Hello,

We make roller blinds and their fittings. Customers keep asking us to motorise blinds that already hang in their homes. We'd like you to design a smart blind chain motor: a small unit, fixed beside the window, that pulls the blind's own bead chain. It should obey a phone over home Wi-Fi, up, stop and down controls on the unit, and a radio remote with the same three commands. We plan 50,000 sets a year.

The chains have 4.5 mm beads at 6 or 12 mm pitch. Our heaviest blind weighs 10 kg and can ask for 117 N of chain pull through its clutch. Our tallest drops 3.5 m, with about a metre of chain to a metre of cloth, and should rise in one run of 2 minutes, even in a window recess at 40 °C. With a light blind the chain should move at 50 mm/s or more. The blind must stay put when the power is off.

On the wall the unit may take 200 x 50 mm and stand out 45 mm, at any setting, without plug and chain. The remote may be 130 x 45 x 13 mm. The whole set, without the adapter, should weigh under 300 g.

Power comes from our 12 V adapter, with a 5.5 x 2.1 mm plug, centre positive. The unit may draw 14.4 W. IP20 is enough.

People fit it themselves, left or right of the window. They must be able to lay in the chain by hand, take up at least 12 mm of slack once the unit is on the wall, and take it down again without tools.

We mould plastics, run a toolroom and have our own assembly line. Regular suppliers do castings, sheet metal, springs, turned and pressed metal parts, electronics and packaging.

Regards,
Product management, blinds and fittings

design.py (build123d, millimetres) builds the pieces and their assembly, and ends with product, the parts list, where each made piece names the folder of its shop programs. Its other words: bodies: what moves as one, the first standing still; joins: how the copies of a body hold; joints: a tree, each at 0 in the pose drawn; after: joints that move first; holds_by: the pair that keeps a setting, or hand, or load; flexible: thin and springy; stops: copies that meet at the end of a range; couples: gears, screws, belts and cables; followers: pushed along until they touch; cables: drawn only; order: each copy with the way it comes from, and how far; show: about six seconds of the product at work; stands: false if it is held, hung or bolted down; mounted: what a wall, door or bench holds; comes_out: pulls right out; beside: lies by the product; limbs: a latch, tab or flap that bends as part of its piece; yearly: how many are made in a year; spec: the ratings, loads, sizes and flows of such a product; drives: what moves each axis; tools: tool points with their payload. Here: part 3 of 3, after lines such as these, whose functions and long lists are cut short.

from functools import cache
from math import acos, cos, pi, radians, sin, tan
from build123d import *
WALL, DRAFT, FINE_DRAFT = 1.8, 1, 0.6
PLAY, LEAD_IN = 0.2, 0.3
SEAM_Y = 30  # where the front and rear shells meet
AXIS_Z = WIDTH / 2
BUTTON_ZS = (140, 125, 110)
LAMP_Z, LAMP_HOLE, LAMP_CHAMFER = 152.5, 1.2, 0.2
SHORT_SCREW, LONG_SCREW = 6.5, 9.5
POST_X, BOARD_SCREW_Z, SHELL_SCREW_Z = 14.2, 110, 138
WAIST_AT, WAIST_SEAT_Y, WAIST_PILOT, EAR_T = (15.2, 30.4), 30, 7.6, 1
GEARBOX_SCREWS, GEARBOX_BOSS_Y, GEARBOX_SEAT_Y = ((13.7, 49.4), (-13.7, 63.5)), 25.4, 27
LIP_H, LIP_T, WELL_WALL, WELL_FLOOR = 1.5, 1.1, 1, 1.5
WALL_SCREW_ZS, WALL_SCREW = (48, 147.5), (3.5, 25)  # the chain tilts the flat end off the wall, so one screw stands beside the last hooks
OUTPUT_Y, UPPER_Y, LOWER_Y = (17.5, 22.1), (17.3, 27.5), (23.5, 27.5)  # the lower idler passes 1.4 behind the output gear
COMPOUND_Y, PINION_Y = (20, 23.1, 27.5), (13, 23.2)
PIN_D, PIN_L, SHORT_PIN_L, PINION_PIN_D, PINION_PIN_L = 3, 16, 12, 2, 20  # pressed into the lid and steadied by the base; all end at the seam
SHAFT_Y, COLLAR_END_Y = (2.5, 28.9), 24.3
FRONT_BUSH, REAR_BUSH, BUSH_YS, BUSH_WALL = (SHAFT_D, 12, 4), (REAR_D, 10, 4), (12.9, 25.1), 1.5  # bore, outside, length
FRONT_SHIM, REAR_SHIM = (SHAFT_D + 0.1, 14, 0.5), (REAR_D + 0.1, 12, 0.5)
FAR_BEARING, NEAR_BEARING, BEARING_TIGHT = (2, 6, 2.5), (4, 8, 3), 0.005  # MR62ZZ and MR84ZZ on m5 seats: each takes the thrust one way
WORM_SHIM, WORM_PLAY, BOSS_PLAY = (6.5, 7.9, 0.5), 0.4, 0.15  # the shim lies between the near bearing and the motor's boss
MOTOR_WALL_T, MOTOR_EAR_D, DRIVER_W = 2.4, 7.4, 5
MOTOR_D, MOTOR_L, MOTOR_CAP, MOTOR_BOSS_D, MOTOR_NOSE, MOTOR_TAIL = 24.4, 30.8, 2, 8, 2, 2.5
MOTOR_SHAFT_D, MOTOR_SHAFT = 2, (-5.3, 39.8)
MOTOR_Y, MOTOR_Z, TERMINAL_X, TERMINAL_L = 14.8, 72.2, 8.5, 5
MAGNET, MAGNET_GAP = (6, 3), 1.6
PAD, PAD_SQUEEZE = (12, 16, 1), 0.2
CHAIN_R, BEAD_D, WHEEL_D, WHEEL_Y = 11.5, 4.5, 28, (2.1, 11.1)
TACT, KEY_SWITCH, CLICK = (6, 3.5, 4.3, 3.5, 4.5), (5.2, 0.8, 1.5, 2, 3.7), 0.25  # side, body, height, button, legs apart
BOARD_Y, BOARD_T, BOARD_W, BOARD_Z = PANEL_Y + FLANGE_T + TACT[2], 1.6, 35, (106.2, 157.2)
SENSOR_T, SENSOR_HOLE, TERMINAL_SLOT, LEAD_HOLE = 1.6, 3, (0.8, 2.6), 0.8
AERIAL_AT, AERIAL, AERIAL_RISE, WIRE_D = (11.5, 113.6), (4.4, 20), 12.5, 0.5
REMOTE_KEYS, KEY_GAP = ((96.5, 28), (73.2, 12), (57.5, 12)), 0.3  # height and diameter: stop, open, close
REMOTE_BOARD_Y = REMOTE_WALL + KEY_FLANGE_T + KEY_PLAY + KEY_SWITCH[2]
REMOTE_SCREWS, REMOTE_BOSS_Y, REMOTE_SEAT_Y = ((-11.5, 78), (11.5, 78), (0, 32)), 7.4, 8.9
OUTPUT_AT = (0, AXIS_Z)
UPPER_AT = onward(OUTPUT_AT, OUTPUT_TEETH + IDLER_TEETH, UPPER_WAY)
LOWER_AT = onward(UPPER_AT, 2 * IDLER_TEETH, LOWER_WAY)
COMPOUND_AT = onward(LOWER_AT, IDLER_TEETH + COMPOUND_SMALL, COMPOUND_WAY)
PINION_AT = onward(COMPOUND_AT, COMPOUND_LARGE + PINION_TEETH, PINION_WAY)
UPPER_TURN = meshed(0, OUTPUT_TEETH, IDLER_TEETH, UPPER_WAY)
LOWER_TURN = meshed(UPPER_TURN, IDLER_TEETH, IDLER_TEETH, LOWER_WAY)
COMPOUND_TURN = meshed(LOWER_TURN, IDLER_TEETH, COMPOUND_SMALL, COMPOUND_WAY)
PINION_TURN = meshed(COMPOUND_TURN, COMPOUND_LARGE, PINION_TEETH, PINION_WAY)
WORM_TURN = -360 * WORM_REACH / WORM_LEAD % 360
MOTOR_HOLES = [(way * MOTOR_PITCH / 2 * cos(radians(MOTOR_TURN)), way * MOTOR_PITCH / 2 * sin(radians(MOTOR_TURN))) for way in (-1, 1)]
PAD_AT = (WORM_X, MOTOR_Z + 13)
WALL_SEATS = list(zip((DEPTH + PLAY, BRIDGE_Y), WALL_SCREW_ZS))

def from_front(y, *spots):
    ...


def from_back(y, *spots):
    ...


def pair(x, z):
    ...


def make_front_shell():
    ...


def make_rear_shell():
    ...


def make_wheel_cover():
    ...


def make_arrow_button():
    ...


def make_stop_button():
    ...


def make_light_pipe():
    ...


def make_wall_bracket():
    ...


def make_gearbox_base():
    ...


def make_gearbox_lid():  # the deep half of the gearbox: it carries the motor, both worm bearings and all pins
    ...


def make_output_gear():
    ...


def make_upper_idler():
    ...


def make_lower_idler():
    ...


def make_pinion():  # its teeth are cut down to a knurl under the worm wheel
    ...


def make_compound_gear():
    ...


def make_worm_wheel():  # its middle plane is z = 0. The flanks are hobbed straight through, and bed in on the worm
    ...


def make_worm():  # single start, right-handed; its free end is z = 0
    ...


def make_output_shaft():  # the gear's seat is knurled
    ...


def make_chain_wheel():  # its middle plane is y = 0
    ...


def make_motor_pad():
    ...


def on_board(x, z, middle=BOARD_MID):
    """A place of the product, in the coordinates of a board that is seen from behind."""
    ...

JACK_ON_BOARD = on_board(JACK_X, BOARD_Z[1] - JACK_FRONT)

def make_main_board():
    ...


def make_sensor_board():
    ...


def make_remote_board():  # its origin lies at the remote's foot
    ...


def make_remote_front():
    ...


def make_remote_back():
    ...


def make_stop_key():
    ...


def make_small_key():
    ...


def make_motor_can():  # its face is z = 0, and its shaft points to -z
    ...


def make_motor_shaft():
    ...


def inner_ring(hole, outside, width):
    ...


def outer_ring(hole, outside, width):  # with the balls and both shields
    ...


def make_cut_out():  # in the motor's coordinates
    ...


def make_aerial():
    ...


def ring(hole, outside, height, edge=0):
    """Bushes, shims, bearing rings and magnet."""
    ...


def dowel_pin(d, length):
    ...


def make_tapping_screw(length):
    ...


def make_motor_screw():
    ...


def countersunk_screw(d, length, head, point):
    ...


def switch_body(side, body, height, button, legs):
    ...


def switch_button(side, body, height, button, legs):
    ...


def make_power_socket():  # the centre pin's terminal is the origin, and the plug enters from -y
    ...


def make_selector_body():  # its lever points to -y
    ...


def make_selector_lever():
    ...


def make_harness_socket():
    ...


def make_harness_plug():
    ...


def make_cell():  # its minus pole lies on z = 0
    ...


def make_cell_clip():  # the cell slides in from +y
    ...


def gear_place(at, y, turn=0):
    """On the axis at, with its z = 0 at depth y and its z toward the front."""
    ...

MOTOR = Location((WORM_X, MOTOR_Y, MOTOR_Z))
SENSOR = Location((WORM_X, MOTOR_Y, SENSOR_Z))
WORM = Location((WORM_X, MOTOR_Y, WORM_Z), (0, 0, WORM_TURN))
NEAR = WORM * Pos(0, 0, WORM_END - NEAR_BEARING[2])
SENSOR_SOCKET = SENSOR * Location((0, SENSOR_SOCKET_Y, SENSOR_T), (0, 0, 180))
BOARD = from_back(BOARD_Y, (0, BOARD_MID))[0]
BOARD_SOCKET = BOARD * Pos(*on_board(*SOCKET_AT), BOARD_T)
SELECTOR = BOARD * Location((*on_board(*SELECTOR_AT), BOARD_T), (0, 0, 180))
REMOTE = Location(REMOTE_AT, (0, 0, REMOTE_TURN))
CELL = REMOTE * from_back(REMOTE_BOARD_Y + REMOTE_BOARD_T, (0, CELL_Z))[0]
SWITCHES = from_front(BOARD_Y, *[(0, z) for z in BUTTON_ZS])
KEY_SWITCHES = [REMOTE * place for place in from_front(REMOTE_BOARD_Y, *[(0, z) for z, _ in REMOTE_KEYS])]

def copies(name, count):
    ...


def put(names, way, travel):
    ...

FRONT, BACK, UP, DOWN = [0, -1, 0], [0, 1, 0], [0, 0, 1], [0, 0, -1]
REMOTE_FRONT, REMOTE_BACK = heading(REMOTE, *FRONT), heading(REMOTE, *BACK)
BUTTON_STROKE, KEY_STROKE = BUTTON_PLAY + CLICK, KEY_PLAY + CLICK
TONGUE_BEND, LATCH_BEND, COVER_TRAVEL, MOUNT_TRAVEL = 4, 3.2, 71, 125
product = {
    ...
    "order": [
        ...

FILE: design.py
        {"group": "remote", "steps": [
            {"put": ["Remote front-1"]}, put("Stop key-1, Small key-1, Small key-2", REMOTE_BACK, 12), put("@transmitter", REMOTE_BACK, 12),
            {"put": ["Coin cell-1"], "path": [[0, 0, 18.5], [10 * v for v in REMOTE_BACK]]},
            put("Remote back-1", REMOTE_BACK, 10), put(copies("Remote screw", 3), REMOTE_BACK, 12)]},
        put("@remote", UP, 20),
    ],
    "show": [
        {"move": {"left detent": TONGUE_BEND, "right detent": TONGUE_BEND}, "seconds": 0.1}, {"move": {"cover": COVER_TRAVEL}, "seconds": 0.8},
        {"move": {"up": BUTTON_STROKE}, "seconds": 0.1}, {"move": {"up": 0}, "seconds": 0.1}, {"light": True, "seconds": 0.1},
        {"move": {"chain wheel": 600}, "seconds": 2, "steady": True},
        {"move": {"remote close": KEY_STROKE}, "seconds": 0.1}, {"move": {"remote close": 0}, "seconds": 0.1},
        {"move": {"chain wheel": 0}, "seconds": 2, "steady": True},
        {"move": {"stop": BUTTON_STROKE}, "seconds": 0.1}, {"move": {"stop": 0}, "seconds": 0.1},
        {"move": {"cover": 0}, "seconds": 0.8}, {"move": {"left detent": 0, "right detent": 0}, "seconds": 0.1},
    ],
    "stands": False,
    "mounted": ["Wall bracket-1", *copies("Wall screw", 2)],
    "beside": ["Remote front-1"],
    "spec": {
        "grams": 220,
        "volts": 12, "watts": 14.4, "ip": 20,
        "loads": [{"joint": "chain wheel", "newton_metres": 1.35}, {"on": "Chain wheel-1", "newtons": 117, "way": DOWN, "at": [CHAIN_R, sum(WHEEL_Y) / 2, AXIS_Z]}],
    },
}

if __name__ == "__main__":
    assembly = Compound(children=[
        Location() * make_wall_bracket(),  # Wall bracket-1
        *[place * countersunk_screw(*WALL_SCREW, 7, 4.2) for y, z in WALL_SEATS for place in from_front(y + 0.1, (0, z))],  # Wall screw
        Location() * make_front_shell(),  # Front shell-1
        Location() * make_rear_shell(),  # Rear shell-1
        Location() * make_wheel_cover(),  # Wheel cover-1
        *[place * make_tapping_screw(LONG_SCREW) for place in from_back(WAIST_SEAT_Y, *pair(*WAIST_AT)) + from_back(BOARD_Y + BOARD_T + WELL_FLOOR, *pair(POST_X, SHELL_SCREW_Z))],  # Shell screw
        Pos(0, 0, BUTTON_ZS[0]) * make_arrow_button(),  # Arrow button-1
        Pos(0, 0, BUTTON_ZS[1]) * make_stop_button(),  # Stop button-1
        Location((0, 0, BUTTON_ZS[2]), (0, 180, 0)) * make_arrow_button(),  # Arrow button-2
        Pos(0, 0, LAMP_Z) * make_light_pipe(),  # Light pipe-1
        Pos(0, sum(WHEEL_Y) / 2, AXIS_Z) * make_chain_wheel(),  # Chain wheel-1

        Location() * make_gearbox_base(),  # Gearbox base-1
        Location() * make_gearbox_lid(),  # Gearbox lid-1
        *[place * make_tapping_screw(SHORT_SCREW) for place in from_back(GEARBOX_SEAT_Y, *GEARBOX_SCREWS)],  # Gearbox screw
        gear_place(OUTPUT_AT, BUSH_YS[0] + FRONT_BUSH[2]) * ring(*FRONT_BUSH, LEAD_IN),  # Front bush-1
        gear_place(OUTPUT_AT, BUSH_YS[1] + REAR_BUSH[2]) * ring(*REAR_BUSH, LEAD_IN),  # Rear bush-1
        gear_place(OUTPUT_AT, BUSH_YS[0] + FRONT_BUSH[2] + FRONT_SHIM[2]) * ring(*FRONT_SHIM),  # Front shim-1
        gear_place(OUTPUT_AT, BUSH_YS[1]) * ring(*REAR_SHIM),  # Rear shim-1
        *[gear_place(at, SEAM_Y) * dowel_pin(PIN_D, PIN_L) for at in (UPPER_AT, LOWER_AT)],  # Gear pin
        gear_place(PINION_AT, SEAM_Y) * dowel_pin(PINION_PIN_D, PINION_PIN_L),  # Pinion pin-1
        gear_place(COMPOUND_AT, SEAM_Y) * dowel_pin(PIN_D, SHORT_PIN_L),  # Short pin-1
        gear_place(OUTPUT_AT, SHAFT_Y[1]) * make_output_shaft(),  # Output shaft-1
        gear_place(OUTPUT_AT, OUTPUT_Y[1]) * make_output_gear(),  # Output gear-1
        gear_place(UPPER_AT, UPPER_Y[1], UPPER_TURN) * make_upper_idler(),  # Upper idler-1
        gear_place(LOWER_AT, LOWER_Y[1], LOWER_TURN) * make_lower_idler(),  # Lower idler-1
        gear_place(COMPOUND_AT, COMPOUND_Y[2], COMPOUND_TURN) * make_compound_gear(),  # Compound gear-1
        gear_place(PINION_AT, PINION_Y[1], PINION_TURN) * make_pinion(),  # Pinion-1
        gear_place(PINION_AT, MOTOR_Y, 180) * make_worm_wheel(),  # Worm wheel-1
        WORM * make_worm(),  # Worm-1
        WORM * inner_ring(*FAR_BEARING),  # Far bearing inner ring-1
        WORM * outer_ring(*FAR_BEARING),  # Far bearing outer ring-1
        NEAR * inner_ring(*NEAR_BEARING),  # Near bearing inner ring-1
        NEAR * outer_ring(*NEAR_BEARING),  # Near bearing outer ring-1
        NEAR * Pos(0, 0, NEAR_BEARING[2]) * ring(*WORM_SHIM),  # Bearing shim-1
        MOTOR * make_motor_can(),  # Motor can-1
        MOTOR * Rot(0, 0, WORM_TURN) * make_motor_shaft(),  # Motor shaft-1
        *[MOTOR * Location((x, y, -MOTOR_WALL_T - sunk), (180, 0, 0)) * make_motor_screw() for (x, y), sunk in zip(MOTOR_HOLES, (0, 0.08))],  # Motor screw
        MOTOR * make_cut_out(),  # Thermal cut-out-1
        *[place * make_motor_pad() for place in from_back(WALL, PAD_AT) + from_front(MOTOR_Y + MOTOR_D / 2 + PAD[2] - PAD_SQUEEZE, PAD_AT)],  # Motor pad
        SENSOR * make_sensor_board(),  # Sensor board-1
        SENSOR * Pos(0, 0, SENSOR_T + MAGNET_GAP) * ring(MOTOR_SHAFT_D + 0.04, *MAGNET, 0.2),  # Encoder magnet-1

        BOARD * make_main_board(),  # Main board-1
        *[place * make_tapping_screw(SHORT_SCREW) for place in from_back(BOARD_Y + BOARD_T, *pair(POST_X, BOARD_SCREW_Z))],  # Board screw
        *[place * switch_body(*TACT) for place in SWITCHES],  # Tactile switch body
        *[place * switch_button(*TACT) for place in SWITCHES],  # Tactile switch button
        BOARD * Location((*JACK_ON_BOARD, BOARD_T), (0, 0, 180)) * make_power_socket(),  # Power socket-1
        BOARD * Pos(*on_board(*AERIAL_AT), BOARD_T) * make_aerial(),  # Aerial-1
        SELECTOR * make_selector_body(),  # Slide switch body-1
        SELECTOR * make_selector_lever(),  # Slide switch lever-1
        *[place * make_harness_socket() for place in (BOARD_SOCKET, SENSOR_SOCKET)],  # Harness socket
        *[place * make_harness_plug() for place in (BOARD_SOCKET, SENSOR_SOCKET)],  # Harness plug

        REMOTE * make_remote_front(),  # Remote front-1
        REMOTE * make_remote_back(),  # Remote back-1
        REMOTE * Pos(0, 0, REMOTE_KEYS[0][0]) * make_stop_key(),  # Stop key-1
        *[REMOTE * Pos(0, 0, z) * make_small_key() for z, _ in REMOTE_KEYS[1:]],  # Small key
        REMOTE * from_back(REMOTE_BOARD_Y, (0, 0))[0] * make_remote_board(),  # Remote board-1
        *[place * switch_body(*KEY_SWITCH) for place in KEY_SWITCHES],  # Key switch body
        *[place * switch_button(*KEY_SWITCH) for place in KEY_SWITCHES],  # Key switch button
        CELL * make_cell(),  # Coin cell-1
        CELL * make_cell_clip(),  # Cell clip-1
        *[REMOTE * place * make_tapping_screw(SHORT_SCREW) for place in from_back(REMOTE_SEAT_Y, *REMOTE_SCREWS)],  # Remote screw
    ])
